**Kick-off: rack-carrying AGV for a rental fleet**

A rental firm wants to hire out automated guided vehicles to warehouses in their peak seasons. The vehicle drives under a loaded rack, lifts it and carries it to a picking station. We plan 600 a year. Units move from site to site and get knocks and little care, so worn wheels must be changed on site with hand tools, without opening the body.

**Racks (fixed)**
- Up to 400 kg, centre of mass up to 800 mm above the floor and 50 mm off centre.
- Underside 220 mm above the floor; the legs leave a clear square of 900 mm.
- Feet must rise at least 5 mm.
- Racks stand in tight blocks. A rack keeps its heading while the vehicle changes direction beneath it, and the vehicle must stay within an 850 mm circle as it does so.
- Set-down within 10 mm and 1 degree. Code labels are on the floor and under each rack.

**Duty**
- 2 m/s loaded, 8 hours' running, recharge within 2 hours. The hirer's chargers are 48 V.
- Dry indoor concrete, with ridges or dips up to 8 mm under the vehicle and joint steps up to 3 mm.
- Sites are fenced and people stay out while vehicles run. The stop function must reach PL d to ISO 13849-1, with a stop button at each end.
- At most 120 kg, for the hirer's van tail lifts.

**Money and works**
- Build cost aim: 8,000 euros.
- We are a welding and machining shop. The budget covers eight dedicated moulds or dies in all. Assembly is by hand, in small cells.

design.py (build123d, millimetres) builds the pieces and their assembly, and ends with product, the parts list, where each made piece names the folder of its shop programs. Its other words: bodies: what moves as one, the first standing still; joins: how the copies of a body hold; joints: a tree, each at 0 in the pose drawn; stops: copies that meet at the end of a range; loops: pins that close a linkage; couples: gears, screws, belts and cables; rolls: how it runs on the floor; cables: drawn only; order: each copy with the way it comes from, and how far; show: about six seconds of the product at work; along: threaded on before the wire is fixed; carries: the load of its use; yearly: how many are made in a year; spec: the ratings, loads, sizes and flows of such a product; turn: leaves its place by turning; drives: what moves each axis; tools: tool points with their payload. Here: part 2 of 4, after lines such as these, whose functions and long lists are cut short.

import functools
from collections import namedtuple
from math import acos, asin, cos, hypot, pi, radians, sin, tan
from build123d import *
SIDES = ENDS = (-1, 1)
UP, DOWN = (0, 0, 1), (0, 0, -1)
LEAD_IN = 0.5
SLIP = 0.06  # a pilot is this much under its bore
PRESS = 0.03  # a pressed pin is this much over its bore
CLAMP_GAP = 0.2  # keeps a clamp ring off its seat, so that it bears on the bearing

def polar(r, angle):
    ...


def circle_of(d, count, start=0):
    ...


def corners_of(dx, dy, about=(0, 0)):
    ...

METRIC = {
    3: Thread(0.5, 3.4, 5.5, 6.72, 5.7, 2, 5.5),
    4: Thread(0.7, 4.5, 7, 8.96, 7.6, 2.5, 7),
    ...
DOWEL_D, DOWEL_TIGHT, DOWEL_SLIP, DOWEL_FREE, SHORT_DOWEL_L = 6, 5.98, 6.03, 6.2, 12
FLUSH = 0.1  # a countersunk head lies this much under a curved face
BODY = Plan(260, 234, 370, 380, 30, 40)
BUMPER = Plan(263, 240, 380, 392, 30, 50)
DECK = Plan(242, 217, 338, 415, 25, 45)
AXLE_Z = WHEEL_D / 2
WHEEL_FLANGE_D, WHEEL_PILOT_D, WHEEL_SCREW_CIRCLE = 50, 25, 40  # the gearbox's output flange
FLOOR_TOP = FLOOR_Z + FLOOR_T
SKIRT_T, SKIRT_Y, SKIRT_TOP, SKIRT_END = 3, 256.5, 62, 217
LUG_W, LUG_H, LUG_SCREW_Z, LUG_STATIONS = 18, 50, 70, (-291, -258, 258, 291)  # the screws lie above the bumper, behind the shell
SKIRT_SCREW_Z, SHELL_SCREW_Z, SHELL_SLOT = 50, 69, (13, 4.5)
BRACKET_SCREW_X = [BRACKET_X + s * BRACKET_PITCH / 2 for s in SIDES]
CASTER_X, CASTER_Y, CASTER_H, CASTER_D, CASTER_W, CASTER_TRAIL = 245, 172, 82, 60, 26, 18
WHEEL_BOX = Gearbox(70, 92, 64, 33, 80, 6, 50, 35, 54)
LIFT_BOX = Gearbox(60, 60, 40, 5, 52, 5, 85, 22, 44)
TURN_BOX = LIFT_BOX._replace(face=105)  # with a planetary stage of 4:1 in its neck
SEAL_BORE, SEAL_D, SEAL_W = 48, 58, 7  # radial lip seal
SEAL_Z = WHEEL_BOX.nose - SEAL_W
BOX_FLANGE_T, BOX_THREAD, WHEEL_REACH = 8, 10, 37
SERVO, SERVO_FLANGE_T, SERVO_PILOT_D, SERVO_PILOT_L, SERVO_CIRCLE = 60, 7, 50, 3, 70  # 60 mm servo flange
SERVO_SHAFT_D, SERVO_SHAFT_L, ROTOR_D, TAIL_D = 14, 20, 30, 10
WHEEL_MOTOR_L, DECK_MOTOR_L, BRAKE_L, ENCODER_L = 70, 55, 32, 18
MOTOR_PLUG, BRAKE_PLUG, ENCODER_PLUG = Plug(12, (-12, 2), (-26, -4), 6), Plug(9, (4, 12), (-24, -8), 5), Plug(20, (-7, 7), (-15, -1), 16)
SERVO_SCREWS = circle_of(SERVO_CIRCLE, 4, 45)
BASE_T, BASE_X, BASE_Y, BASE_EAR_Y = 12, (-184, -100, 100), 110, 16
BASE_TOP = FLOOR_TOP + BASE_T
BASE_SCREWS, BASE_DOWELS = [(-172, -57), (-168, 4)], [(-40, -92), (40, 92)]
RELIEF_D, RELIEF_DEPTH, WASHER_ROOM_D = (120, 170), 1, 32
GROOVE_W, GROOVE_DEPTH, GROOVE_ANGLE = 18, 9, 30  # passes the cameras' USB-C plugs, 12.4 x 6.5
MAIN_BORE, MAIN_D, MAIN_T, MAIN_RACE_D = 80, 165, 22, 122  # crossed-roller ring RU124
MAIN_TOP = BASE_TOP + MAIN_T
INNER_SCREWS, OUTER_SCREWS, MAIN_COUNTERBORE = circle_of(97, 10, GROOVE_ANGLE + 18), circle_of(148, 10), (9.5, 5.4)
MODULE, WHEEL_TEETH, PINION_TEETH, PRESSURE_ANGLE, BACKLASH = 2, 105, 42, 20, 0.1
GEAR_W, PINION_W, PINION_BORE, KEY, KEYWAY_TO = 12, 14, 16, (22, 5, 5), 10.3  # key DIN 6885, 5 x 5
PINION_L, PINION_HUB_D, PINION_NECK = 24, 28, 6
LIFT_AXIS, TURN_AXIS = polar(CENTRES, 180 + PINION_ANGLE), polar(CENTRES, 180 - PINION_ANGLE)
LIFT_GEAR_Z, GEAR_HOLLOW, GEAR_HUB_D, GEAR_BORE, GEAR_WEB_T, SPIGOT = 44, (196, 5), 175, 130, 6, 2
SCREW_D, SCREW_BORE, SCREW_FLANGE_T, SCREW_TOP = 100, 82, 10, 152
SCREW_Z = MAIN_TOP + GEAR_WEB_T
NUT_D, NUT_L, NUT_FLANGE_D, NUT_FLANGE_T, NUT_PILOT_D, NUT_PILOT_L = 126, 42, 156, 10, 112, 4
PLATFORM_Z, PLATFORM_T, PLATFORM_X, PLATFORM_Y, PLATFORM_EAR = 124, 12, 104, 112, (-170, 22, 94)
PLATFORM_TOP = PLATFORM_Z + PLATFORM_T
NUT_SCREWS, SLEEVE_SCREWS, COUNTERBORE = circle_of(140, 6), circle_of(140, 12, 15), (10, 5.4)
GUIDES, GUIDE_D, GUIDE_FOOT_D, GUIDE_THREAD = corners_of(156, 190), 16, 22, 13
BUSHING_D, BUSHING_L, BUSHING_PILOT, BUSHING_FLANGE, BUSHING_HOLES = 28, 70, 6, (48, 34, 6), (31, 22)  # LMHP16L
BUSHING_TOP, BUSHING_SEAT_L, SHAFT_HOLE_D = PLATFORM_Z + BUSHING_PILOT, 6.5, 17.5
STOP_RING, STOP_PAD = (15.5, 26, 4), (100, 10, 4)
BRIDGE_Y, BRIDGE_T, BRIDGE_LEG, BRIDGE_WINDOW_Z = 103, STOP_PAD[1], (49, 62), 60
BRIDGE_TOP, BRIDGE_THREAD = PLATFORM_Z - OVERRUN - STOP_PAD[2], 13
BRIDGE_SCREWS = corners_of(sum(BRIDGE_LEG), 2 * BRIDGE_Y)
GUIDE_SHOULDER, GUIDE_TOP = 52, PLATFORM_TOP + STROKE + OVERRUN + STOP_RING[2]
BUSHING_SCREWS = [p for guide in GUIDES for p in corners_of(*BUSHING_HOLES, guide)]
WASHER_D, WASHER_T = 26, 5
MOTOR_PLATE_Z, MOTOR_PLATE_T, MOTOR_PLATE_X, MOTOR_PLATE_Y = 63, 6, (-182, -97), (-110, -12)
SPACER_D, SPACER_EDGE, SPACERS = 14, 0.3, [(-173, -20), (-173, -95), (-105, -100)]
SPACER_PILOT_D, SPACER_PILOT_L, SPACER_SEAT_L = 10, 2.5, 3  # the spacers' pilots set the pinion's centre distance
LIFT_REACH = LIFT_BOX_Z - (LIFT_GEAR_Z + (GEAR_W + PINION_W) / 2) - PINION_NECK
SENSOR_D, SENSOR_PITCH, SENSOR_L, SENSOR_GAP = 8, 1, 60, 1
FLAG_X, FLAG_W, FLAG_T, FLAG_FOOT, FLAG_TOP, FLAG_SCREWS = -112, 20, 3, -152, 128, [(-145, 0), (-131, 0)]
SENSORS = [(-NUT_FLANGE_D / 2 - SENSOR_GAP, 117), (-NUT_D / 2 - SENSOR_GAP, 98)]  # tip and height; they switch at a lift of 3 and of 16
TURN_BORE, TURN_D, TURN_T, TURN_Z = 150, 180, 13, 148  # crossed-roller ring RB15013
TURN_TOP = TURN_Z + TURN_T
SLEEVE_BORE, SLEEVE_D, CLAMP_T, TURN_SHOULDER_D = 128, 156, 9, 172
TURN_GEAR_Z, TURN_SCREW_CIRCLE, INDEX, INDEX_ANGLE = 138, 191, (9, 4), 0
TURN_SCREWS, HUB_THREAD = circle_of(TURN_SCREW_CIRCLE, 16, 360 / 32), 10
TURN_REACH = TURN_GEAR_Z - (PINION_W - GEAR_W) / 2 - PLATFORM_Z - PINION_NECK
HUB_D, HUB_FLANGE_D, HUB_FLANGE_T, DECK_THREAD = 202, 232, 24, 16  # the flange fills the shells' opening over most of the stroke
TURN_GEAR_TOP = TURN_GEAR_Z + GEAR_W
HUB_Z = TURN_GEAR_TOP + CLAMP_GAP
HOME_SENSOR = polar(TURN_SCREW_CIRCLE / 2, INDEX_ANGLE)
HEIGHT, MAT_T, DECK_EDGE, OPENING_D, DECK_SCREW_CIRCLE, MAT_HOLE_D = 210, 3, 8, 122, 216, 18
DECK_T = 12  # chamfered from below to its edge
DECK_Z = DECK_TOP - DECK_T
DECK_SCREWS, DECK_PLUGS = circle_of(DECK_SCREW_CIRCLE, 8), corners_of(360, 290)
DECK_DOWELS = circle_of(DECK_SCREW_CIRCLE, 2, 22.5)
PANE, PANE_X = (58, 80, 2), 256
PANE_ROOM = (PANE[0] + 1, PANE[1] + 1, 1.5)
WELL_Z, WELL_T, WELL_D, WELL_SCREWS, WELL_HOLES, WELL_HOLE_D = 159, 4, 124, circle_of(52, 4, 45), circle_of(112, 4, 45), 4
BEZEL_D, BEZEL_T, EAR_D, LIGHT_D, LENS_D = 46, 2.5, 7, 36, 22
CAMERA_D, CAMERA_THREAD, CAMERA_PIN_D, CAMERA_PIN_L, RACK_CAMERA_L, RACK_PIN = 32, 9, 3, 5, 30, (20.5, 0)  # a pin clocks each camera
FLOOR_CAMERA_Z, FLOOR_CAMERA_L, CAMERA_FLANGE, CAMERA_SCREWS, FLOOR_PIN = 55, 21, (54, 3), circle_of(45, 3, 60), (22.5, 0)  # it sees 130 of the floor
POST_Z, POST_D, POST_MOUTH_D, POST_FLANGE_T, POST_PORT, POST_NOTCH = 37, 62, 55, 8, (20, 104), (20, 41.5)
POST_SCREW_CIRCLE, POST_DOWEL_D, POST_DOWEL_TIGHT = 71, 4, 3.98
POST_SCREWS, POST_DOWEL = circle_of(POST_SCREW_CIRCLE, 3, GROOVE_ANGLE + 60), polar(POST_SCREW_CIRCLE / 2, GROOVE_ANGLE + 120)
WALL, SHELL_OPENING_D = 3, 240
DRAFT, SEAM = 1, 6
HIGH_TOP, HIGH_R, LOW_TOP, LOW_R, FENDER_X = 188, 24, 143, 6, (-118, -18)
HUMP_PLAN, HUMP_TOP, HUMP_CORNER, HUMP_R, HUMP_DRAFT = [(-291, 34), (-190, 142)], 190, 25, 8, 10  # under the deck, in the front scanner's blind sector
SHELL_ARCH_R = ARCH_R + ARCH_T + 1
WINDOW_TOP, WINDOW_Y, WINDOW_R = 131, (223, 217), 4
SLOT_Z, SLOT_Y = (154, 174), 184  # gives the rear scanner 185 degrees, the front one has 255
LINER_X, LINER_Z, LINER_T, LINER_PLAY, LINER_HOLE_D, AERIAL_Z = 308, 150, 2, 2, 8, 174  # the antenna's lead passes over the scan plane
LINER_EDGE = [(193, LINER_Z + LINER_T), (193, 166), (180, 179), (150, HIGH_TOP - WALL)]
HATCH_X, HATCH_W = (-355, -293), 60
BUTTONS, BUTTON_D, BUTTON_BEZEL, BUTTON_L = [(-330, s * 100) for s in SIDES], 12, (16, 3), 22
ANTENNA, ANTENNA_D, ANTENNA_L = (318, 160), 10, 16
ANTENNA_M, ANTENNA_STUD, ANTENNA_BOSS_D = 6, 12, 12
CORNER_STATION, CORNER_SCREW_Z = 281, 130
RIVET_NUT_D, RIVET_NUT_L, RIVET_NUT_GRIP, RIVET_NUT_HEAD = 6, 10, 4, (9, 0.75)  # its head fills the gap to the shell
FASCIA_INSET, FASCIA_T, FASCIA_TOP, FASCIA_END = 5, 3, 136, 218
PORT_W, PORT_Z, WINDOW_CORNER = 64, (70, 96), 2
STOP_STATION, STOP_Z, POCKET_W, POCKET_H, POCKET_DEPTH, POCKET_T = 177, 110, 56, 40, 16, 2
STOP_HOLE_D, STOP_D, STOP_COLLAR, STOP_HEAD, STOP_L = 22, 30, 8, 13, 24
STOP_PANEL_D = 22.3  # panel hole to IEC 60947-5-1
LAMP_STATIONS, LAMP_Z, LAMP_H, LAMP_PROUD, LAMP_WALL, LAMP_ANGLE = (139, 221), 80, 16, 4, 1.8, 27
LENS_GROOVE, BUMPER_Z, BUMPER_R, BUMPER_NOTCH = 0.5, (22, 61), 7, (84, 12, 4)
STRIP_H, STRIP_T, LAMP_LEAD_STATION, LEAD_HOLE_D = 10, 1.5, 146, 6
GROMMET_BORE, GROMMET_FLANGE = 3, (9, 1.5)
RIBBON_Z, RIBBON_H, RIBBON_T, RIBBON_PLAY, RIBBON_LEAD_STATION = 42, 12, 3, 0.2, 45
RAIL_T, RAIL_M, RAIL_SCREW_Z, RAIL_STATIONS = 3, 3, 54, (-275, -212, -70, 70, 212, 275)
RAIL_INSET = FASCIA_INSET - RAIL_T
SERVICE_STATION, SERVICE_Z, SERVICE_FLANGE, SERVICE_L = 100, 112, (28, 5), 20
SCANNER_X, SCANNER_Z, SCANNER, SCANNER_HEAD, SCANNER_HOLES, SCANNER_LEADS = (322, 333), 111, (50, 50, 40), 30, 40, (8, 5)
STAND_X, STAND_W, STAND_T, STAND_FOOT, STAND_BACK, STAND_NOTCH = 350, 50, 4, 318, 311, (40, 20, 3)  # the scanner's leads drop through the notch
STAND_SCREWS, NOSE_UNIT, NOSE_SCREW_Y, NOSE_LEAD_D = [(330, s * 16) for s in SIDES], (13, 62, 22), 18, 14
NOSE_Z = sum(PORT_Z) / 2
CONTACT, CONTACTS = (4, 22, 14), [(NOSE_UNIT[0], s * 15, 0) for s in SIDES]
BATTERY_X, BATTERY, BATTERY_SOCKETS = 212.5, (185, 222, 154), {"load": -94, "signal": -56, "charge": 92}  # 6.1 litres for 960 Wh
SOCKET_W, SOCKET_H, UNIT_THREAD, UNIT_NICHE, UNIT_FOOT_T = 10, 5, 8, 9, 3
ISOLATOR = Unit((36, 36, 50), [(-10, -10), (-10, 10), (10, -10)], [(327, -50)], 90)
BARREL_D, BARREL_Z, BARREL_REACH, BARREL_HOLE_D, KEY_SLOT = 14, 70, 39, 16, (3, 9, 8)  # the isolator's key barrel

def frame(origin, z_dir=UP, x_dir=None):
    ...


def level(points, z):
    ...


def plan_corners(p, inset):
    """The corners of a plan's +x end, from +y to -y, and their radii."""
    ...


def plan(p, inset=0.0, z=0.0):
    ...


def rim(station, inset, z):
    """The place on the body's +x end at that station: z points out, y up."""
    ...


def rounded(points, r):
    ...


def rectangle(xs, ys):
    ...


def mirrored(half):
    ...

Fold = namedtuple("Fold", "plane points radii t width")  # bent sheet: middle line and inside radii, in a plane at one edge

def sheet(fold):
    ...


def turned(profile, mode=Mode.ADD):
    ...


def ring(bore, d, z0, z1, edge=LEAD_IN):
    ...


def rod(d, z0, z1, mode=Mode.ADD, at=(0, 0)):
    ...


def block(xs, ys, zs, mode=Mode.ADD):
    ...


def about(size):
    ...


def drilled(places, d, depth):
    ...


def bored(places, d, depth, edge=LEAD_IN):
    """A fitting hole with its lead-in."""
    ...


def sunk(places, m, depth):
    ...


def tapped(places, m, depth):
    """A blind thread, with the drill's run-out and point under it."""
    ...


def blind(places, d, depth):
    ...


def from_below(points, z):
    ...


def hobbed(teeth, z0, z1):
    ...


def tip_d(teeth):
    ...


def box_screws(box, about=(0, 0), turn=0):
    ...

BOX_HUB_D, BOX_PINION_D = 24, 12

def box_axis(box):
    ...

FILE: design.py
def crown_profile(box):
    """The output shaft from its rear journal to the front of the crown wheel."""
    face, tail, d = box_axis(box) + BOX_PINION_D / 2 + LEAD_IN, -BOX_FLANGE_T - box.cube + 6.2, box.journal - SLIP
    return [(0, tail), (BOX_PINION_D - SLIP, tail), (BOX_PINION_D - SLIP, face), (box.crown, face), (box.crown, box_axis(box) + 17.8), (d, box_axis(box) + 17.8)]


def make_wheel_gearbox_output():
    d, root, pilot = WHEEL_BOX.journal - SLIP, WHEEL_BOX.nose + LEAD_IN, WHEEL_PILOT_D - SLIP
    with BuildPart() as part:
        turned([*crown_profile(WHEEL_BOX), (d, SEAL_Z), (SEAL_BORE - SLIP, SEAL_Z), (SEAL_BORE - SLIP, root), (WHEEL_FLANGE_D, root), (WHEEL_FLANGE_D, WHEEL_REACH),
                (pilot, WHEEL_REACH), (pilot, WHEEL_REACH + 4, LEAD_IN), (0, WHEEL_REACH + 4)])
        blind(level(circle_of(WHEEL_SCREW_CIRCLE, 6), WHEEL_REACH), 6, BOX_THREAD)
    return part.part


def keyed_output(box, reach):
    d, end = PINION_BORE - SLIP / 2, reach + PINION_L - LEAD_IN
    with BuildPart() as part:
        turned([*crown_profile(box), (box.journal - SLIP, reach), (d, reach), (d, end, LEAD_IN), (0, end)])
        block((KEYWAY_TO - 0.3 - KEY[2], d), about(KEY[1]), (reach + LEAD_IN, reach + LEAD_IN + KEY[0]), Mode.SUBTRACT)
        blind([(0, 0, end)], 6, GUIDE_THREAD)
    return part.part


def make_lift_gearbox_output():
    return keyed_output(LIFT_BOX, LIFT_REACH)


def make_turn_gearbox_output():
    return keyed_output(TURN_BOX, TURN_REACH)


def make_key():
    with BuildPart() as part:
        block((KEYWAY_TO - 0.3 - KEY[2], KEYWAY_TO - 0.3), about(KEY[1]), (LEAD_IN, LEAD_IN + KEY[0]))
    return part.part


# ======== Servos: z runs out along the shaft, the plugs stand on +x
def servo_section(z):
    with BuildSketch(Plane.XY.offset(z)) as sketch:
        Rectangle(SERVO, SERVO)
        chamfer(sketch.vertices(), 17.5)
    return sketch.sketch


def angled_plug(plug):
    block((SERVO / 2 - 1, SERVO / 2 + plug.high), plug.ys, plug.zs)


def servo_case(length):
    with BuildPart() as part:
        extrude(servo_section(0), length, dir=DOWN)
        with BuildSketch():
            RectangleRounded(SERVO, SERVO, 4)
        extrude(amount=-SERVO_FLANGE_T)
        turned([(0, 0), (SERVO_PILOT_D - SLIP, 0), (SERVO_PILOT_D - SLIP, SERVO_PILOT_L, LEAD_IN), (0, SERVO_PILOT_L)])
        rod(ROTOR_D + 1, 8 - length, -10, Mode.SUBTRACT)
        rod(SERVO_SHAFT_D + SLIP, -length, SERVO_PILOT_L, Mode.SUBTRACT)
        drilled(SERVO_SCREWS, METRIC[5].clear, SERVO_FLANGE_T)
    return part.part


def servo_rotor(length):
    with BuildPart() as part:
        rod(SERVO_SHAFT_D, 1 - length, SERVO_SHAFT_L)
        rod(ROTOR_D, 8.2 - length, -10.2)
        rod(TAIL_D, -length - BRAKE_L - ENCODER_L / 2, 0)
    return part.part


def make_wheel_motor():
    return servo_case(WHEEL_MOTOR_L)


def make_wheel_rotor():
    return servo_rotor(WHEEL_MOTOR_L)


def make_deck_motor():
    return servo_case(DECK_MOTOR_L)


def make_deck_rotor():
    return servo_rotor(DECK_MOTOR_L)


def make_brake():
    """Spring-applied; it carries the motor's plug and its own."""
    with BuildPart() as part:
        extrude(servo_section(0), BRAKE_L, dir=DOWN)
        angled_plug(MOTOR_PLUG)
        angled_plug(BRAKE_PLUG)
        rod(TAIL_D + LEAD_IN, -BRAKE_L, 0, Mode.SUBTRACT)
    return part.part


def make_encoder():
    with BuildPart() as part:
        extrude(servo_section(0), ENCODER_L, dir=DOWN)
        chamfer(part.edges().group_by(Axis.Z)[0], 2)
        angled_plug(ENCODER_PLUG)
        rod(TAIL_D + LEAD_IN, -ENCODER_L / 2 - 1, 0, Mode.SUBTRACT)
    return part.part


# ======== Lift: built at the height at which it stands, lowered
def base_outline():
    ear, front, rear = BASE_X
    return rounded([(ear, -BASE_Y), (rear, -BASE_Y), (rear, BASE_Y), (front, BASE_Y), (front, BASE_EAR_Y), (ear, BASE_EAR_Y)], 8)


def make_lift_base():
    with BuildPart() as part:
        extrude(Pos(0, 0, FLOOR_TOP) * base_outline(), BASE_T, dir=UP)
        with BuildSketch(Plane.XY.offset(BASE_TOP)):
            Circle(RELIEF_D[1] / 2)
            Circle(RELIEF_D[0] / 2, mode=Mode.SUBTRACT)
        extrude(amount=-RELIEF_DEPTH, mode=Mode.SUBTRACT)
        bored([(0, 0, BASE_TOP)], POST_D, BASE_T)
        with Locations(Rot(0, 0, GROOVE_ANGLE)):
            block((0, 2 * BASE_Y), about(GROOVE_W), (BASE_TOP - GROOVE_DEPTH, BASE_TOP), Mode.SUBTRACT)
        bored(level(GUIDES, BASE_TOP), GUIDE_D, BASE_T)
        sunk(from_below(INNER_SCREWS + BRIDGE_SCREWS, FLOOR_TOP), 5, BASE_T)
        for d, points in ((6, BASE_SCREWS + SPACERS), (DOWEL_TIGHT, BASE_DOWELS), (5, FLAG_SCREWS), (4, POST_SCREWS), (POST_DOWEL_TIGHT, [POST_DOWEL]), (WASHER_ROOM_D, [LIFT_AXIS])):
            drilled(level(points, BASE_TOP), d, BASE_T)
        blind(level(SPACERS, BASE_TOP), SPACER_PILOT_D, SPACER_SEAT_L)
    return part.part


def race(d, z0, t, gap):
    """One side of a crossed-roller track: a vee between two lands."""
    return [(d + gap, z0), (d + gap, z0 + t / 2 - 2), (d + gap + 4, z0 + t / 2), (d + gap, z0 + t / 2 + 2), (d + gap, z0 + t)]


def make_main_bearing_inner():
    with BuildPart() as part:
        turned([(MAIN_BORE, BASE_TOP, LEAD_IN), *race(MAIN_RACE_D, BASE_TOP, MAIN_T, -SLIP / 2), (MAIN_BORE, MAIN_TOP, LEAD_IN)])
        drilled(level(INNER_SCREWS, MAIN_TOP), 5, MAIN_T)
    return part.part


def make_main_bearing_outer():
    with BuildPart() as part:
        turned([(MAIN_D, MAIN_TOP, LEAD_IN), *race(MAIN_RACE_D, BASE_TOP, MAIN_T, SLIP / 2)[::-1], (MAIN_D, BASE_TOP, LEAD_IN)])
        with Locations(*from_below(OUTER_SCREWS, BASE_TOP)):
            CounterBoreHole(METRIC[5].clear / 2, MAIN_COUNTERBORE[0] / 2, MAIN_COUNTERBORE[1], MAIN_T)
    return part.part


LIFT_GEAR_TOP, HOLLOW_TOP = LIFT_GEAR_Z + GEAR_W, LIFT_GEAR_Z + GEAR_HOLLOW[1]
LIFT_GEAR_PROFILE = [(GEAR_BORE, MAIN_TOP, LEAD_IN), (MAIN_D, MAIN_TOP), (MAIN_D, HOLLOW_TOP, LEAD_IN), (GEAR_HOLLOW[0], HOLLOW_TOP),
                     (GEAR_HOLLOW[0], LIFT_GEAR_Z, LEAD_IN), (tip_d(WHEEL_TEETH), LIFT_GEAR_Z, LEAD_IN), (tip_d(WHEEL_TEETH), LIFT_GEAR_TOP, LEAD_IN), (GEAR_HUB_D, LIFT_GEAR_TOP),
                     (GEAR_HUB_D, SCREW_Z + SPIGOT, LEAD_IN), (MAIN_D, SCREW_Z + SPIGOT, LEAD_IN), (MAIN_D, SCREW_Z), (GEAR_BORE, SCREW_Z, LEAD_IN)]


def make_lift_gear():
    with BuildPart() as part:
        turned(LIFT_GEAR_PROFILE)
        hobbed(WHEEL_TEETH, LIFT_GEAR_Z - 1, SCREW_Z + SPIGOT + 1)
        drilled(level(OUTER_SCREWS, SCREW_Z), METRIC[5].clear, GEAR_WEB_T)
    return part.part


PINION_PROFILE = [(PINION_BORE, 0, LEAD_IN), (PINION_HUB_D, 0, LEAD_IN), (PINION_HUB_D, PINION_NECK), (tip_d(PINION_TEETH), PINION_NECK, LEAD_IN),
                  (tip_d(PINION_TEETH), PINION_NECK + PINION_W, LEAD_IN), (PINION_HUB_D, PINION_NECK + PINION_W), (PINION_HUB_D, PINION_L, LEAD_IN), (PINION_BORE, PINION_L, LEAD_IN)]


def make_pinion():
    with BuildPart() as part:
        turned(PINION_PROFILE)
        hobbed(PINION_TEETH, -1, PINION_L + 1)
        block((0, KEYWAY_TO), about(KEY[1]), (0, PINION_L), Mode.SUBTRACT)
    return part.part


def make_ball_screw():
    # Ball tracks and gearbox teeth are not drawn
    flange, top = MAIN_D - SLIP, SCREW_Z + SCREW_FLANGE_T
    with BuildPart() as part:
        turned([(SCREW_BORE, SCREW_Z), (flange, SCREW_Z, LEAD_IN), (flange, top), (SCREW_D - SLIP, top), (SCREW_D - SLIP, SCREW_TOP, 1), (SCREW_BORE, SCREW_TOP, 1)])
        drilled(level(OUTER_SCREWS, SCREW_Z), 5, SCREW_FLANGE_T)
    return part.part


def make_ball_nut():
    foot, flange, pilot = PLATFORM_Z - NUT_L, PLATFORM_Z - NUT_FLANGE_T, NUT_PILOT_D - SLIP
    with BuildPart() as part:
        turned([(SCREW_D, foot), (NUT_D, foot, 1), (NUT_D, flange), (NUT_FLANGE_D, flange, 1), (NUT_FLANGE_D, PLATFORM_Z), (pilot, PLATFORM_Z), (pilot, PLATFORM_Z + NUT_PILOT_L, LEAD_IN), (SCREW_D, PLATFORM_Z + NUT_PILOT_L)])
        drilled(level(NUT_SCREWS, PLATFORM_Z), 5, NUT_FLANGE_T)
    return part.part


GUIDE_Z = FLOOR_TOP + 0.2
GUIDE_PROFILE = [(0, GUIDE_Z), (GUIDE_D + PRESS, GUIDE_Z, 1), (GUIDE_D + PRESS, BASE_TOP), (GUIDE_FOOT_D, BASE_TOP, LEAD_IN), (GUIDE_FOOT_D, GUIDE_SHOULDER, LEAD_IN),
                 (GUIDE_D - PRESS, GUIDE_SHOULDER), (GUIDE_D - PRESS, GUIDE_TOP, 1), (0, GUIDE_TOP)]


def make_guide_shaft():
    with BuildPart() as part:
        turned(GUIDE_PROFILE)
        tapped([(0, 0, GUIDE_TOP), frame((0, 0, GUIDE_Z), DOWN)], 6, GUIDE_THREAD)
    return part.part


def make_ball_bushing():
    with BuildPart() as part:
        turned(ring(GUIDE_D, BUSHING_D - SLIP, BUSHING_TOP - BUSHING_L, BUSHING_TOP))
        with BuildSketch(Plane.XY.offset(PLATFORM_Z)):
            Circle(BUSHING_FLANGE[0] / 2)
            Rectangle(*BUSHING_FLANGE[:2], mode=Mode.INTERSECT)
            Circle(BUSHING_D / 2 - 1, mode=Mode.SUBTRACT)
        extrude(amount=-BUSHING_FLANGE[2])
        drilled(level(corners_of(*BUSHING_HOLES), PLATFORM_Z), METRIC[4].clear, BUSHING_FLANGE[2])
    return part.part


WASHER_PROFILE = [(METRIC[6].clear, 0), (WASHER_D, 0, LEAD_IN), (WASHER_D, WASHER_T, LEAD_IN), (METRIC[6].sunk, WASHER_T), (METRIC[6].clear, WASHER_T - (METRIC[6].sunk - METRIC[6].clear) / 2)]


def make_end_washer():
    with BuildPart() as part:
        turned(WASHER_PROFILE)
    return part.part


def make_stop_ring():
    bore, d, t = STOP_RING
    with BuildPart() as part:
        rod(d, 0, t)
        rod(bore, 0, t, Mode.SUBTRACT)
    return part.part


BRIDGE_THREADS = [frame((e * sum(BRIDGE_LEG) / 2, BASE_TOP, BRIDGE_T / 2), (0, -1, 0)) for e in ENDS]


def bridge_outline():
    inner, outer = BRIDGE_LEG
    half = [(inner, BRIDGE_WINDOW_Z), (inner, BASE_TOP), (outer, BASE_TOP), (outer, BRIDGE_WINDOW_Z + 10), (STOP_PAD[0] / 2, BRIDGE_TOP)]
    with BuildSketch() as sketch:
        Polygon(*half, *((-x, z) for x, z in half[::-1]), align=None)
        fillet(sketch.vertices().filter_by_position(Axis.Y, BRIDGE_WINDOW_Z - 1, BRIDGE_WINDOW_Z + 1), 3)
    return sketch.sketch


def make_stop_bridge():
    """Stands on the lift's base, astride the gear's rim."""
    with BuildPart() as part:
        extrude(bridge_outline(), BRIDGE_T, dir=UP)
        tapped(BRIDGE_THREADS, 5, BRIDGE_THREAD)
    return part.part


def make_stop_pad():
    with BuildPart() as part:
        block(about(STOP_PAD[0]), about(STOP_PAD[1]), (0, STOP_PAD[2]))
    return part.part


def motor_plate_outline():
    return rounded(rectangle(MOTOR_PLATE_X, MOTOR_PLATE_Y), 8)


def make_motor_plate():
    with BuildPart() as part:
        extrude(motor_plate_outline(), MOTOR_PLATE_T, dir=UP)
        bored(level([LIFT_AXIS], MOTOR_PLATE_T), LIFT_BOX.pilot, MOTOR_PLATE_T)
        sunk(from_below(box_screws(LIFT_BOX, LIFT_AXIS), 0), 5, MOTOR_PLATE_T)
        drilled(SPACERS, METRIC[6].clear, MOTOR_PLATE_T)
        blind(from_below(SPACERS, 0), SPACER_PILOT_D, SPACER_SEAT_L)
    return part.part


SPACER_L = MOTOR_PLATE_Z - BASE_TOP
SPACER_PROFILE = [(METRIC[6].clear, -SPACER_PILOT_L, SPACER_EDGE), (SPACER_PILOT_D - PRESS, -SPACER_PILOT_L, SPACER_EDGE), (SPACER_PILOT_D - PRESS, 0), (SPACER_D, 0, SPACER_EDGE), (SPACER_D, SPACER_L, SPACER_EDGE),
                  (SPACER_PILOT_D - PRESS, SPACER_L), (SPACER_PILOT_D - PRESS, SPACER_L + SPACER_PILOT_L, SPACER_EDGE), (METRIC[6].clear, SPACER_L + SPACER_PILOT_L, SPACER_EDGE)]


def make_spacer():
    with BuildPart() as part:
        turned(SPACER_PROFILE)
    return part.part


FLAG = Fold(Plane.XZ.offset(-FLAG_W / 2), [(FLAG_FOOT, BASE_TOP + FLAG_T / 2), (FLAG_X - FLAG_T / 2, BASE_TOP + FLAG_T / 2), (FLAG_X - FLAG_T / 2, FLAG_TOP)], [FLAG_T], FLAG_T, FLAG_W)
FLAG_THREADS = [frame((FLAG_X, 0, z), (1, 0, 0)) for _, z in SENSORS]


def make_sensor_bracket():
    with BuildPart() as part:
        sheet(FLAG)
        drilled(level(FLAG_SCREWS, BASE_TOP), METRIC[5].clear, FLAG_T)
        drilled(FLAG_THREADS, SENSOR_D, FLAG_T)
    return part.part


def make_proximity_switch():
    with BuildPart() as part:
        turned([(0, -SENSOR_L), (SENSOR_D, -SENSOR_L, 1), (SENSOR_D, 0, LEAD_IN), (0, 0)])
    return part.part


def platform_outline():
    ear, near, far = PLATFORM_EAR
    return rounded([(-PLATFORM_X, -PLATFORM_Y), (PLATFORM_X, -PLATFORM_Y), (PLATFORM_X, PLATFORM_Y), (-PLATFORM_X, PLATFORM_Y), (ear, far), (ear, near), (-PLATFORM_X, near)], 10)


def make_platform():
    with BuildPart() as part:
        extrude(Pos(0, 0, PLATFORM_Z) * platform_outline(), PLATFORM_T, dir=UP)
        turned([(0, SLEEVE_Z), (SLEEVE_D, SLEEVE_Z), (SLEEVE_D, PLATFORM_TOP - LEAD_IN), (SLEEVE_D + 2 * LEAD_IN, PLATFORM_TOP), (0, PLATFORM_TOP)], Mode.SUBTRACT)
        for d, points, depth in ((NUT_PILOT_D, [(0, 0)], PLATFORM_T), (BUSHING_D, GUIDES, BUSHING_SEAT_L), (TURN_BOX.pilot, [TURN_AXIS], PLATFORM_T)):
            bored(from_below(points, PLATFORM_Z), d, depth)
        with Locations(*level(NUT_SCREWS, PLATFORM_TOP - SPIGOT), *level(box_screws(TURN_BOX, TURN_AXIS), PLATFORM_TOP)):
            CounterBoreHole(METRIC[5].clear / 2, COUNTERBORE[0] / 2, COUNTERBORE[1], PLATFORM_T)
        for d, points in ((5, SLEEVE_SCREWS), (4, BUSHING_SCREWS), (SENSOR_D, [HOME_SENSOR]), (SHAFT_HOLE_D, GUIDES)):
            drilled(level(points, PLATFORM_TOP), d, PLATFORM_T)
    return part.part


# ======== Turn
SLEEVE_Z, CLAMP_Z, CLAMP_TOP = PLATFORM_TOP - SPIGOT, TURN_TOP - SPIGOT, TURN_TOP + CLAMP_T
SLEEVE_TOP = CLAMP_Z - CLAMP_GAP
SLEEVE_PROFILE = [(SLEEVE_BORE, SLEEVE_Z, LEAD_IN), (SLEEVE_D - SLIP, SLEEVE_Z, LEAD_IN), (SLEEVE_D - SLIP, TURN_Z, LEAD_IN), (TURN_BORE, TURN_Z), (TURN_BORE, SLEEVE_TOP, LEAD_IN), (SLEEVE_BORE, SLEEVE_TOP, LEAD_IN)]
CLAMP_PROFILE = [(SLEEVE_BORE, CLAMP_Z, LEAD_IN), (TURN_BORE - SLIP, CLAMP_Z, LEAD_IN), (TURN_BORE - SLIP, TURN_TOP), (SLEEVE_D, TURN_TOP), (SLEEVE_D, CLAMP_TOP, LEAD_IN), (SLEEVE_BORE, CLAMP_TOP, LEAD_IN)]
TURN_GEAR_PROFILE = [(TURN_SHOULDER_D, TURN_GEAR_Z, LEAD_IN), (tip_d(WHEEL_TEETH), TURN_GEAR_Z, LEAD_IN), (tip_d(WHEEL_TEETH), TURN_GEAR_TOP, LEAD_IN),
                     (TURN_D, TURN_GEAR_TOP, LEAD_IN), (TURN_D, TURN_Z), (TURN_SHOULDER_D, TURN_Z, LEAD_IN)]
HUB_PROFILE = [(TURN_SHOULDER_D, TURN_TOP, LEAD_IN), (TURN_D, TURN_TOP), (TURN_D, HUB_Z, LEAD_IN), (HUB_D, HUB_Z, LEAD_IN), (HUB_D, DECK_Z - HUB_FLANGE_T),
               (HUB_FLANGE_D, DECK_Z - HUB_FLANGE_T, LEAD_IN), (HUB_FLANGE_D, DECK_Z, LEAD_IN), (TURN_SHOULDER_D, DECK_Z, LEAD_IN)]
TURN_RACE_D = (TURN_BORE + TURN_D) / 2 - 1


def make_bearing_sleeve():
    with BuildPart() as part:
        turned(SLEEVE_PROFILE)
        drilled(level(SLEEVE_SCREWS, SLEEVE_TOP), METRIC[5].clear, SLEEVE_TOP - SLEEVE_Z)
    return part.part


def make_clamp_ring():
    with BuildPart() as part:
        turned(CLAMP_PROFILE)
        sunk(level(SLEEVE_SCREWS, CLAMP_TOP), 5, CLAMP_T + SPIGOT)
    return part.part


def make_turn_bearing_inner():
    with BuildPart() as part:
        turned([(TURN_BORE, TURN_Z, LEAD_IN), *race(TURN_RACE_D, TURN_Z, TURN_T, -SLIP / 2), (TURN_BORE, TURN_TOP, LEAD_IN)])
    return part.part


def make_turn_bearing_outer():
    with BuildPart() as part:
        turned([(TURN_D, TURN_TOP, LEAD_IN), *race(TURN_RACE_D, TURN_Z, TURN_T, SLIP / 2)[::-1], (TURN_D, TURN_Z, LEAD_IN)])
    return part.part


def make_turn_gear():
    with BuildPart() as part:
        turned(TURN_GEAR_PROFILE)
        hobbed(WHEEL_TEETH, TURN_GEAR_Z - 1, TURN_GEAR_TOP + 1)
        sunk(from_below(TURN_SCREWS, TURN_GEAR_Z), 4, GEAR_W)
        blind(from_below([HOME_SENSOR], TURN_GEAR_Z), *INDEX)
    return part.part


def make_deck_hub():
    with BuildPart() as part:
        turned(HUB_PROFILE)
        tapped(from_below(TURN_SCREWS, HUB_Z), 4, HUB_THREAD)
        tapped(level(DECK_SCREWS, DECK_Z), 8, DECK_THREAD)
        drilled(level(DECK_DOWELS, DECK_Z), DOWEL_TIGHT, HUB_FLANGE_T)
    return part.part


def deck_outline(inset=0.0):
    edge = plan(DECK, inset)
    with BuildSketch() as sketch:
        add(edge)
        Circle(OPENING_D / 2 + inset, mode=Mode.SUBTRACT)
    return sketch.sketch


def make_deck():
    with BuildPart() as part:
        extrude(deck_outline(), DECK_T, dir=UP)
        chamfer(part.edges().group_by(Axis.Z)[0], DECK_T - DECK_EDGE)
        sunk(level(DECK_SCREWS, DECK_T), 8, DECK_T)
        with Locations(*level(DECK_PLUGS, DECK_T)):
            CounterSinkHole(8 / 2, METRIC[8].sunk / 2, DECK_T, 90)
        drilled(DECK_DOWELS, DOWEL_FREE, DECK_T)
    return part.part


def make_mat():
    with BuildPart() as part:
        extrude(deck_outline(LEAD_IN), MAT_T, dir=UP)
        drilled(DECK_SCREWS + DECK_PLUGS, MAT_HOLE_D, MAT_T)
        with BuildSketch():
            with Locations((PANE_X, 0)):
                RectangleRounded(*PANE_ROOM)
        extrude(amount=MAT_T, mode=Mode.SUBTRACT)
    return part.part


def make_pane():
    with BuildPart() as part:
        with BuildSketch():
            RectangleRounded(*PANE[:2], 1)
        extrude(amount=PANE[2])
    return part.part


# ======== Camera post: it takes both cameras and their leads on the bench, and goes in and out through the ball screw
POST_FLANGE_TOP, WELL_TOP = BASE_TOP + POST_FLANGE_T, WELL_Z + WELL_T
POST_PROFILE = [(POST_MOUTH_D, POST_Z, LEAD_IN), (POST_D - PRESS, POST_Z, LEAD_IN), (POST_D - PRESS, BASE_TOP), (MAIN_BORE - PRESS, BASE_TOP, LEAD_IN), (MAIN_BORE - PRESS, POST_FLANGE_TOP, LEAD_IN),
                (POST_D, POST_FLANGE_TOP), (POST_D, WELL_Z, LEAD_IN), (CAMERA_D, WELL_Z, LEAD_IN), (CAMERA_D, FLOOR_CAMERA_Z, LEAD_IN), (POST_MOUTH_D, FLOOR_CAMERA_Z)]
POST_PORT_AT = frame((*polar(POST_D / 2, GROOVE_ANGLE), POST_PORT[1]), (*polar(1, GROOVE_ANGLE), 0), UP)
POST_THREADS = level(WELL_SCREWS, WELL_Z), from_below(CAMERA_SCREWS, FLOOR_CAMERA_Z)
POST_PIN_HOLES = level([RACK_PIN], WELL_Z), from_below([FLOOR_PIN], FLOOR_CAMERA_Z)
PIN_HOLE_DEPTH = CAMERA_PIN_L + 2


def make_camera_post():
    with BuildPart() as part:
        turned(POST_PROFILE)
        drilled(level(POST_SCREWS, BASE_TOP), METRIC[4].clear, POST_FLANGE_T)
        drilled(level([POST_DOWEL], BASE_TOP), POST_DOWEL_D + PRESS, POST_FLANGE_T)
        for threads, pin in zip(POST_THREADS, POST_PIN_HOLES):
            tapped(threads, 3, CAMERA_THREAD)
            blind(pin, CAMERA_PIN_D, PIN_HOLE_DEPTH)
        blind([POST_PORT_AT], POST_PORT[0], POST_D / 3)
        rod(POST_NOTCH[0], BASE_TOP, POST_FLANGE_TOP, Mode.SUBTRACT, polar(POST_NOTCH[1], GROOVE_ANGLE))
    return part.part


WELL_PLATE_HOLES = {METRIC[3].clear: [*WELL_SCREWS, RACK_PIN], WELL_HOLE_D: WELL_HOLES}


def make_well_plate():
    with BuildPart() as part:
        rod(WELL_D, 0, WELL_T)
        Hole((CAMERA_D + LEAD_IN) / 2)
        for d, points in WELL_PLATE_HOLES.items():
            drilled(points, d, WELL_T)
    return part.part


def make_rack_camera():
    with BuildPart() as part:
        rod(CAMERA_D - SLIP, -RACK_CAMERA_L, 0)
        rod(LIGHT_D, 0, 2)
        rod(LENS_D, 1, 2, Mode.SUBTRACT)
        rod(LENS_D - 6, 0, 2.5)
    return part.part


def make_camera_bezel():
    """The rack camera's flange, with four ears and the pin."""
    with BuildPart() as part:
        with BuildSketch():
            Circle(BEZEL_D / 2)
            with Locations(*WELL_SCREWS):
                Circle(EAR_D / 2)
            with PolarLocations(BEZEL_D / 2, len(WELL_SCREWS), 45):
                Rectangle(2 * hypot(*WELL_SCREWS[0]) - BEZEL_D, EAR_D)
            Circle(LIGHT_D / 2, mode=Mode.SUBTRACT)
        extrude(amount=BEZEL_T)
        drilled(WELL_SCREWS, METRIC[3].clear, BEZEL_T)
        rod(CAMERA_PIN_D - PRESS, -WELL_T - CAMERA_PIN_L, 0, at=RACK_PIN)
    return part.part


def make_lens_ring():
    with BuildPart() as part:
        turned(ring(LENS_D - 6, LENS_D, 1, 3, 0.3))
    return part.part

def make_floor_camera():
    """Goes into the post from below; lens and ring light lie behind a glass in its flange."""
    d, t = CAMERA_FLANGE
    with BuildPart() as part:
        turned([(0, 0.5 - t), (LIGHT_D, 0.5 - t), (LIGHT_D, -t), (d, -t, LEAD_IN), (d, 0), (CAMERA_D - SLIP, 0), (CAMERA_D - SLIP, FLOOR_CAMERA_L, LEAD_IN), (0, FLOOR_CAMERA_L)])
        drilled(CAMERA_SCREWS, METRIC[3].clear, t)
        rod(CAMERA_PIN_D - PRESS, 0, CAMERA_PIN_L, at=FLOOR_PIN)
    return part.part


# ======== Shells: the outer body, and with a wall the room inside it
def lean(z):
    return (z - SKIRT_TOP) * tan(radians(DRAFT))


def shell_body(top, r, wall):
    """The whole plan, drafted, up to that top, with a rounded shoulder."""
    with BuildPart() as part:
        extrude(plan(BODY, wall, SKIRT_TOP), top - wall - SKIRT_TOP, dir=UP)
        draft(part.faces().sort_by(Axis.Z)[1:-1], Plane.XY.offset(SKIRT_TOP), DRAFT)
        fillet(part.edges().group_by(Axis.Z)[-1], r - wall)
    return part.part


def fender_section(x, wall):
    """Across the front shell, where its top rises over the wheel."""
    t = (x - FENDER_X[0]) / (FENDER_X[1] - FENDER_X[0])
    rise, slope = t * t * (3 - 2 * t), 6 * t * (1 - t) * (HIGH_TOP - LOW_TOP) / (FENDER_X[1] - FENDER_X[0])
    top, r, y = LOW_TOP + rise * (HIGH_TOP - LOW_TOP) - wall * hypot(1, slope), LOW_R + rise * (HIGH_R - LOW_R) - wall, BODY.side - wall
    with BuildSketch(Plane.YZ.offset(x)) as sketch:
        Polygon((-y, SKIRT_TOP), (y, SKIRT_TOP), (y - lean(top), top), (lean(top) - y, top), align=None)
        fillet(sketch.vertices().group_by(Axis.Y)[-1], r)
    return sketch.sketch


def between(solid, x0, x1):
    with BuildPart() as part:
        add(solid)
        block((x0, x1), about(4 * BODY.side), (0, 2 * HEIGHT), Mode.INTERSECT)
    return part.part


def hump(wall):
    with BuildPart() as part:
        with BuildSketch(Plane.XY.offset(LOW_TOP - 2 * WALL)):
            add(rounded(mirrored([*HUMP_PLAN, (BODY.corner, HUMP_PLAN[-1][1])])[::-1], HUMP_CORNER))
            if wall:
                offset(amount=-wall)
        extrude(amount=HUMP_TOP - wall - LOW_TOP + 2 * WALL, taper=HUMP_DRAFT)
        fillet(part.edges().group_by(Axis.Z)[-1], HUMP_R - wall)
    return part.part


SHELL_RUN_OUT = 40  # both bodies run on past the seam


@functools.cache
def front_body(wall):
    start, end = FENDER_X
    with BuildPart() as part:
        loft([fender_section(start + (end - start) * k / 8, wall) for k in range(9)])
        add(between(shell_body(LOW_TOP, LOW_R, wall), -2 * BODY.tip, start))
        add(between(shell_body(HIGH_TOP, HIGH_R, wall), end, SHELL_RUN_OUT))
        add(between(hump(wall), -BODY.tip, SHELL_RUN_OUT))
    return part.part


@functools.cache
def rear_body(wall):
    """Built at -x like the front one, and turned round."""
    return between(shell_body(HIGH_TOP, HIGH_R, wall), -2 * BODY.tip, SHELL_RUN_OUT)


def screw_slots():
    """They take up the scatter of moulding and weldment."""
    with BuildSketch(Plane.XZ) as slots:
        with Locations([(-x, SHELL_SCREW_Z) for x in BRACKET_SCREW_X]):
            SlotOverall(*SHELL_SLOT)
    return slots.sketch


def shell_openings():
    """Seam, wheel arches, screw slots, the window over the fascia and the opening for the hub."""
    far, low, high = 2 * BODY.side, SKIRT_TOP - 1, HUMP_TOP + 1
    with BuildSketch(Plane.XZ) as side:
        Polygon((-SEAM / 2 - lean(high), low), (2 * SHELL_RUN_OUT, low), (2 * SHELL_RUN_OUT, high), (-SEAM / 2, high), align=None)
        with BuildLine():
            x, z = polar(SHELL_ARCH_R, 2 * DRAFT)
            foot = x + (AXLE_Z + z - low) * tan(radians(2 * DRAFT))
            ThreePointArc((-x, AXLE_Z + z), (0, AXLE_Z + SHELL_ARCH_R), (x, AXLE_Z + z))
            Polyline((-x, AXLE_Z + z), (-foot, low), (foot, low), (x, AXLE_Z + z))
        make_face()
    extrude(side.sketch, far, both=True, mode=Mode.SUBTRACT)
    extrude(screw_slots(), far, both=True, mode=Mode.SUBTRACT)
    with BuildSketch(Plane.YZ.offset(-2 * BODY.tip)) as window:
        Polygon((-WINDOW_Y[0], low), (WINDOW_Y[0], low), (WINDOW_Y[1], WINDOW_TOP), (-WINDOW_Y[1], WINDOW_TOP), align=None)
        fillet(window.vertices().group_by(Axis.Y)[-1], WINDOW_R)
    extrude(window.sketch, 2 * BODY.tip - CASTER_X, dir=(1, 0, 0), mode=Mode.SUBTRACT)
    rod(SHELL_OPENING_D, SLOT_Z[1], high, Mode.SUBTRACT)


def wall_place(x, side):
    return frame((x, side * (BODY.side - lean(SHELL_SCREW_Z - METRIC[4].button / 2)), SHELL_SCREW_Z), (0, side, 0))


SHELL_SCREWS = [wall_place(-x, s) for s in SIDES for x in BRACKET_SCREW_X]
CORNER_SCREWS = [Rot(0, 0, 180) * rim(s * CORNER_STATION, lean(CORNER_SCREW_Z) + 2 * FLUSH, CORNER_SCREW_Z) for s in SIDES]


@functools.cache
def front_moulding():
    with BuildPart() as part:
        add(front_body(0))
        add(front_body(WALL), mode=Mode.SUBTRACT)
        shell_openings()
        with BuildSketch(Plane.XY.offset(LOW_TOP)):
            with Locations((sum(HATCH_X) / 2, 0)):
                RectangleRounded(HATCH_X[1] - HATCH_X[0], HATCH_W, 2)
        extrude(amount=-WALL, mode=Mode.SUBTRACT)
        drilled(level(BUTTONS, LOW_TOP), BUTTON_D + 0.3, WALL)
    return part.part


def make_front_shell():
    with BuildPart() as part:
        add(front_moulding())
        sunk(CORNER_SCREWS, 4, WALL + 1)
    return part.part


def scanner_slot():
    with BuildPart() as part:
        with BuildSketch(Plane.YZ.offset(-LINER_X)):
            with Locations((0, sum(SLOT_Z) / 2)):
                RectangleRounded(2 * SLOT_Y, SLOT_Z[1] - SLOT_Z[0], WINDOW_R)
        extrude(amount=-BODY.tip / 2, taper=-DRAFT)
    return part.part


ANTENNA_AT = (-ANTENNA[0], -ANTENNA[1])


def antenna_boss():
    """Drafted away from the shell's outer face, both ways."""
    r, top = ANTENNA_BOSS_D / 2, Plane.XY.offset(HIGH_TOP)
    foot = r + ANTENNA_STUD * tan(radians(DRAFT))
    with BuildPart() as outside:
        with Locations(top * Pos(*ANTENNA_AT, -ANTENNA_STUD / 2)):
            Cone(foot, r, ANTENNA_STUD)
        add(rear_body(WALL), mode=Mode.SUBTRACT)
    with BuildPart() as part:
        with Locations(top * Pos(*ANTENNA_AT, -ANTENNA_STUD / 2)):
            Cone(r, foot, ANTENNA_STUD)
        add(rear_body(WALL), mode=Mode.INTERSECT)
        add(outside.part)
    return part.part


@functools.cache
def rear_moulding():
    with BuildPart() as part:
        add(rear_body(0))
        add(rear_body(WALL), mode=Mode.SUBTRACT)
        shell_openings()
        add(scanner_slot(), mode=Mode.SUBTRACT)
        add(antenna_boss())
        drilled([(*ANTENNA_AT, HIGH_TOP)], ANTENNA_M - 2, ANTENNA_STUD)
    return part.part


def make_rear_shell():
    with BuildPart() as part:
        add(rear_moulding())
        drilled([(*ANTENNA_AT, HIGH_TOP)], ANTENNA_M, ANTENNA_STUD)
    return part.part


def make_slot_floor():
    """With the slot's wall it closes the rear scanner's slot off from the inside."""
    edge, notch = plan(BODY, WALL + lean(LINER_Z + LINER_T)), SCANNER[0] + 2 * LINER_PLAY
    with BuildPart() as part:
        with BuildSketch():
            add(edge)
            Polygon(*rectangle((LINER_X, BODY.tip), about(2 * BODY.side)), align=None, mode=Mode.INTERSECT)
            with Locations((SCANNER_X[1], 0)):
                RectangleRounded(notch, notch, LINER_PLAY, mode=Mode.SUBTRACT)
        extrude(amount=LINER_T)
    return part.part


def make_slot_wall():
    with BuildPart() as part:
        with BuildSketch():
            Polygon(*LINER_EDGE, *((-y, z) for y, z in LINER_EDGE[::-1]), align=None)
        extrude(amount=LINER_T)
        drilled([(ANTENNA[1], AERIAL_Z)], LINER_HOLE_D, LINER_T)
    return part.part


def make_shell_button():
    with BuildPart() as part:
        d, h = BUTTON_BEZEL
        turned([(0, -BUTTON_L), (BUTTON_D, -BUTTON_L, 1), (BUTTON_D, 0), (d, 0), (d, h, 1), (BUTTON_D - 2, h), (BUTTON_D - 2, h - 1), (BUTTON_D - 3, h - 1), (BUTTON_D - 3, h + 0.5, 0.4), (0, h + 0.5)])
    return part.part


def make_antenna():
    with BuildPart() as part:
        rod(ANTENNA_D + 2, 0, 3)
        rod(ANTENNA_D, 0, ANTENNA_L)
        fillet(part.edges().group_by(Axis.Z)[-1], 3)
        rod(ANTENNA_M, -ANTENNA_STUD, 0)
    return part.part


# ======== Fascias: built at the rear end
def end_fold(inset, t, top):
    """Sheet that follows the body's plan, with its outer face at that inset."""
    middle = inset + t / 2
    points, radii = plan_corners(BODY, middle)
    return Fold(Plane.XY.offset(BUMPER_Z[0]), [(FASCIA_END, BODY.side - middle), *points, (FASCIA_END, middle - BODY.side)], [r - t / 2 for r in radii], t, top - BUMPER_Z[0])


FASCIA, BUMPER_RAIL = end_fold(FASCIA_INSET, FASCIA_T, FASCIA_TOP), end_fold(RAIL_INSET, RAIL_T, BUMPER_Z[1])
RAIL_HOLES = [rim(s, FASCIA_INSET, RAIL_SCREW_Z) for s in RAIL_STATIONS]
SERVICE_HOLE = rim(SERVICE_STATION, FASCIA_INSET, SERVICE_Z)
FASCIA_WINDOWS = [(0, NOSE_Z, PORT_W, PORT_Z[1] - PORT_Z[0]), (STOP_STATION, STOP_Z, POCKET_W, POCKET_H)]
FASCIA_SCREWS = [rim(s, FASCIA_INSET + FLUSH, LUG_SCREW_Z) for s in LUG_STATIONS]
FASCIA_NUTS = [rim(s * CORNER_STATION, FASCIA_INSET, CORNER_SCREW_Z) for s in SIDES]
FASCIA_LEADS = [rim(s * LAMP_LEAD_STATION, FASCIA_INSET, LAMP_Z) for s in SIDES] + [rim(RIBBON_LEAD_STATION, FASCIA_INSET, RIBBON_Z)]
BARREL_HOLE = rim(BODY.bow * asin(ISOLATOR.places[0][1] / (BODY.bow - FASCIA_INSET - FASCIA_T / 2)), FASCIA_INSET, BARREL_Z)


def fascia(holes):
    """Front and rear differ only in these holes."""
    with BuildPart() as part:
        sheet(FASCIA)
        for station, z, w, h in FASCIA_WINDOWS:
            with BuildSketch(Plane(rim(station, 0, z))):
                RectangleRounded(w, h, WINDOW_CORNER)
            extrude(amount=-3 * FASCIA_INSET, mode=Mode.SUBTRACT)
        sunk(FASCIA_SCREWS, 4, FASCIA_T + 1)
        drilled(FASCIA_LEADS, LEAD_HOLE_D, FASCIA_T + 1)
        for d, places in {METRIC[RAIL_M].clear: RAIL_HOLES, **holes}.items():
            drilled(places, d, FASCIA_T + 1)
    return part.part


def make_front_fascia():
    return fascia({RIVET_NUT_D: FASCIA_NUTS})


def make_rear_fascia():
    return fascia({BARREL_HOLE_D: [BARREL_HOLE], STOP_PANEL_D: [SERVICE_HOLE]})


def bumper_notch():
    """Under the camera's window."""
    with BuildSketch(Plane.YZ) as notch:
        with Locations((0, BUMPER_Z[1])):
            RectangleRounded(*BUMPER_NOTCH)
    extrude(notch.sketch, 2 * BODY.tip, mode=Mode.SUBTRACT)


def make_bumper_rail():
    """Carries ribbon switch and bumper, and is screwed to the fascia from behind."""
    with BuildPart() as part:
        sheet(BUMPER_RAIL)
        bumper_notch()
        drilled(RAIL_HOLES, RAIL_M, RAIL_T + 1)
        drilled(FASCIA_LEADS[2:], LEAD_HOLE_D, RAIL_T + 1)
    return part.part


def make_service_socket():
    """With its cap."""
    d, t = SERVICE_FLANGE
    with BuildPart() as part:
        turned([(0, -SERVICE_L), (STOP_HOLE_D, -SERVICE_L, 1), (STOP_HOLE_D, 0), (d, 0), (d, t, 1), (0, t)])
    return part.part


def make_rivet_nut():
    # Drawn without the bulge that setting gives it
    d, t = RIVET_NUT_HEAD
    with BuildPart() as part:
        turned([(4, -RIVET_NUT_L), (RIVET_NUT_D, -RIVET_NUT_L, LEAD_IN), (RIVET_NUT_D, 0), (d, 0), (d, t), (METRIC[4].clear, t), (METRIC[4].clear, -RIVET_NUT_GRIP), (4, -RIVET_NUT_GRIP)])
    return part.part


def make_grommet():
    d, t = GROMMET_FLANGE
    with BuildPart() as part:
        turned([(GROMMET_BORE, -FASCIA_T - t), (d, -FASCIA_T - t, LEAD_IN), (d, -FASCIA_T), (LEAD_HOLE_D + 0.3, -FASCIA_T), (LEAD_HOLE_D + 0.3, 0, LEAD_IN), (GROMMET_BORE, 0)])
    return part.part


POCKET_X = POCKET_W / 2 + POCKET_T / 2
POCKET_MOUTH = POCKET_DEPTH - FASCIA_INSET - FASCIA_T - (POCKET_W / 2 + POCKET_T) ** 2 / (2 * (BODY.bow - FASCIA_INSET - FASCIA_T))
POCKET = Fold(Plane.XZ.offset(-POCKET_H / 2), [(-POCKET_X, POCKET_MOUTH), (-POCKET_X, -POCKET_T / 2), (POCKET_X, -POCKET_T / 2), (POCKET_X, POCKET_MOUTH)], [POCKET_T] * 2, POCKET_T, POCKET_H)


def make_stop_pocket():
    with BuildPart() as part:
        sheet(POCKET)
        drilled([(0, 0, 0)], STOP_PANEL_D, POCKET_T)
    return part.part


def make_stop_switch():
    with BuildPart() as part:
        turned([(0, -STOP_L), (STOP_HOLE_D, -STOP_L, 1), (STOP_HOLE_D, 0), (STOP_D - 1, 0), (STOP_D - 1, STOP_COLLAR - 4, 1), (0, STOP_COLLAR - 4)])
    return part.part


def make_stop_mushroom():
    with BuildPart() as part:
        rod(STOP_D, STOP_COLLAR, STOP_COLLAR + STOP_HEAD)
        fillet(part.edges().group_by(Axis.Z)[-1], 6)
        rod(STOP_HOLE_D - 4, STOP_COLLAR - 4, STOP_COLLAR)
    return part.part


LAMP_AT = Rot(0, 0, LAMP_ANGLE) * Pos(0, 0, LAMP_Z)


def along_lamp(points, margin):
    """A section (out of the fascia, up) run along the lamp's stretch of it, with drafted ends."""
    (a, b), centre = LAMP_STATIONS, BODY.tip - BODY.bow
    knee = BODY.bow * radians(BODY.angle)
    section = lambda s: LAMP_AT.inverse() * rim(s, FASCIA_INSET, LAMP_Z) * Plane.ZY.location * Face(Wire.make_polygon(points))
    axis = Axis((LAMP_AT.inverse() * Pos(centre, 0)).position, UP)
    first, last = ((LAMP_AT.inverse() * rim(s, FASCIA_INSET, LAMP_Z)).position for s in (a + margin, b - margin))
    with BuildPart() as part:
        revolve(section(0), axis, BODY.angle)
        extrude(section(knee), b - knee + 2, dir=(*polar(1, BODY.angle - LAMP_ANGLE + 90), 0))
        with BuildSketch(Plane.XY.offset(-LAMP_H)):
            back, out = 2 * LAMP_PROUD, 2 * LAMP_PROUD * tan(radians(2 * DRAFT))
            Polygon((first.X - back, first.Y - out), (first.X + back, first.Y + out), (first.X + 2 * back, first.Y + 2 * out), (last.X + 2 * back, last.Y - 2 * out), (last.X - back, last.Y + out), align=None)
        extrude(amount=2 * LAMP_H, mode=Mode.INTERSECT)
    return part.part


LENS_CHANNEL = mirrored([(0, LAMP_H / 2 - LAMP_WALL), (LAMP_PROUD - LAMP_WALL - LENS_GROOVE, LAMP_H / 2 - LAMP_WALL - 0.2)])
LENS_FACE = mirrored([(0, LAMP_H / 2), (LAMP_WALL, LAMP_H / 2), (LAMP_PROUD, LAMP_H / 2 - 0.5), (LAMP_PROUD, 2), (LAMP_PROUD - LENS_GROOVE, 1)])


def make_lamp_lens():
    """A channel with a groove along its face, over the light strip."""
    return along_lamp(LENS_FACE + LENS_CHANNEL[::-1], 0)


def make_light_strip():
    return along_lamp(rectangle((0, STRIP_T), about(STRIP_H)), 2)


def ribbon_room(play):
    with BuildPart(mode=Mode.PRIVATE) as room:
        extrude(plan(BODY, RAIL_INSET - RIBBON_T - play, RIBBON_Z - RIBBON_H / 2 - play), RIBBON_H + 2 * play, dir=UP)
        block(about(4 * BODY.tip), about(2 * BODY.side), (0, HEIGHT), Mode.INTERSECT)
    return room.part


def make_bumper():
    with BuildPart() as part:
        extrude(plan(BUMPER, 0, BUMPER_Z[0]), BUMPER_Z[1] - BUMPER_Z[0], dir=UP)
        fillet(part.edges().group_by(Axis.Z)[0] + part.edges().group_by(Axis.Z)[-1], BUMPER_R)
        block((FASCIA_END, 2 * BODY.tip), about(4 * BODY.side), (0, HEIGHT), Mode.INTERSECT)
        extrude(plan(BODY, RAIL_INSET), HEIGHT, dir=UP, mode=Mode.SUBTRACT)
        add(ribbon_room(RIBBON_PLAY), mode=Mode.SUBTRACT)
        bumper_notch()
    return part.part


def make_ribbon_switch():
    with BuildPart() as part:
        add(ribbon_room(0))
        block((BODY.corner, 2 * BODY.tip), about(4 * BODY.side), (0, HEIGHT), Mode.INTERSECT)
        extrude(plan(BODY, RAIL_INSET), HEIGHT, dir=UP, mode=Mode.SUBTRACT)
    return part.part


# ======== Scanners: built at the rear end
STAND_MIDDLE, STAND_NOTCH_AT = STAND_X - STAND_T / 2, (STAND_BACK, 0, SCANNER_Z)
STAND = Fold(Plane.XZ.offset(-STAND_W / 2), [(STAND_FOOT, FLOOR_TOP + STAND_T / 2), (STAND_MIDDLE, FLOOR_TOP + STAND_T / 2), (STAND_MIDDLE, SCANNER_Z - STAND_T / 2), (STAND_BACK, SCANNER_Z - STAND_T / 2)], [STAND_T] * 2, STAND_T, STAND_W)
SCANNER_THREADS = [(0, s * SCANNER_HOLES / 2) for s in SIDES]
STAND_HOLES = [(x, y) for x in SCANNER_X for _, y in SCANNER_THREADS]  # one pair for each end of the robot
NOSE_SCREWS = [frame((STAND_X - STAND_T, s * NOSE_SCREW_Y, NOSE_Z), (-1, 0, 0)) for s in SIDES]
NOSE_LEAD = frame((STAND_X - STAND_T, 0, NOSE_Z), (-1, 0, 0))


def make_scanner_stand():
    with BuildPart() as part:
        sheet(STAND)
        drilled(level(STAND_SCREWS, FLOOR_TOP), 4, STAND_T)
        with BuildSketch(Plane(STAND_NOTCH_AT)):
            RectangleRounded(*STAND_NOTCH)
        extrude(amount=-STAND_T, mode=Mode.SUBTRACT)
        drilled(level(STAND_HOLES, SCANNER_Z), METRIC[3].clear, STAND_T)
        drilled(NOSE_SCREWS, METRIC[4].clear, STAND_T)
        drilled([NOSE_LEAD], NOSE_LEAD_D, STAND_T)
    return part.part


def make_scanner():
    with BuildPart() as part:
        with BuildSketch():
            RectangleRounded(*SCANNER[:2], 3)
        extrude(amount=SCANNER[2])
        chamfer(part.edges().group_by(Axis.Z)[-1], 1.5)
        blind(from_below(SCANNER_THREADS, 0), 3, UNIT_THREAD)
    return part.part


def make_scanner_head():
    with BuildPart() as part:
        with BuildSketch():
            RectangleRounded(SCANNER[0] - 8, SCANNER[1] - 8, 4)
        extrude(amount=5)
        turned([(0, 0), (SCANNER[0] - 14, 0), (SCANNER[0] - 20, SCANNER_HEAD, 2), (0, SCANNER_HEAD)])
    return part.part


def nose_unit():
    with BuildSketch(Plane.YZ) as face:
        RectangleRounded(*NOSE_UNIT[1:], 3)
    extrude(face.sketch, NOSE_UNIT[0])
    blind([frame((0, s * NOSE_SCREW_Y, 0), (-1, 0, 0)) for s in SIDES], 4, UNIT_THREAD)
    with Locations(frame((0, 0, 0), (-1, 0, 0))):
        rod(NOSE_LEAD_D - 2, 0, STAND_T + SOCKET_H)


def make_obstacle_camera():
    with BuildPart() as part:
        nose_unit()
        block((NOSE_UNIT[0] - 1.5, NOSE_UNIT[0]), about(NOSE_UNIT[1] - 6), (0, 6), Mode.SUBTRACT)
    return part.part


def make_charging_contact():
    with BuildPart() as part:
        block(about(CONTACT[0]), about(CONTACT[1]), about(CONTACT[2]))
    return part.part


def make_charging_block():
    with BuildPart() as part:
        nose_unit()
        with Locations(*CONTACTS):
            Box(*CONTACT, mode=Mode.SUBTRACT)
    return part.part


# ======== Electrics
BATTERY_TOP, BATTERY_REAR, BATTERY_SOCKET_Z = FLOOR_TOP + BATTERY[2], BATTERY_X + BATTERY[0] / 2, 140
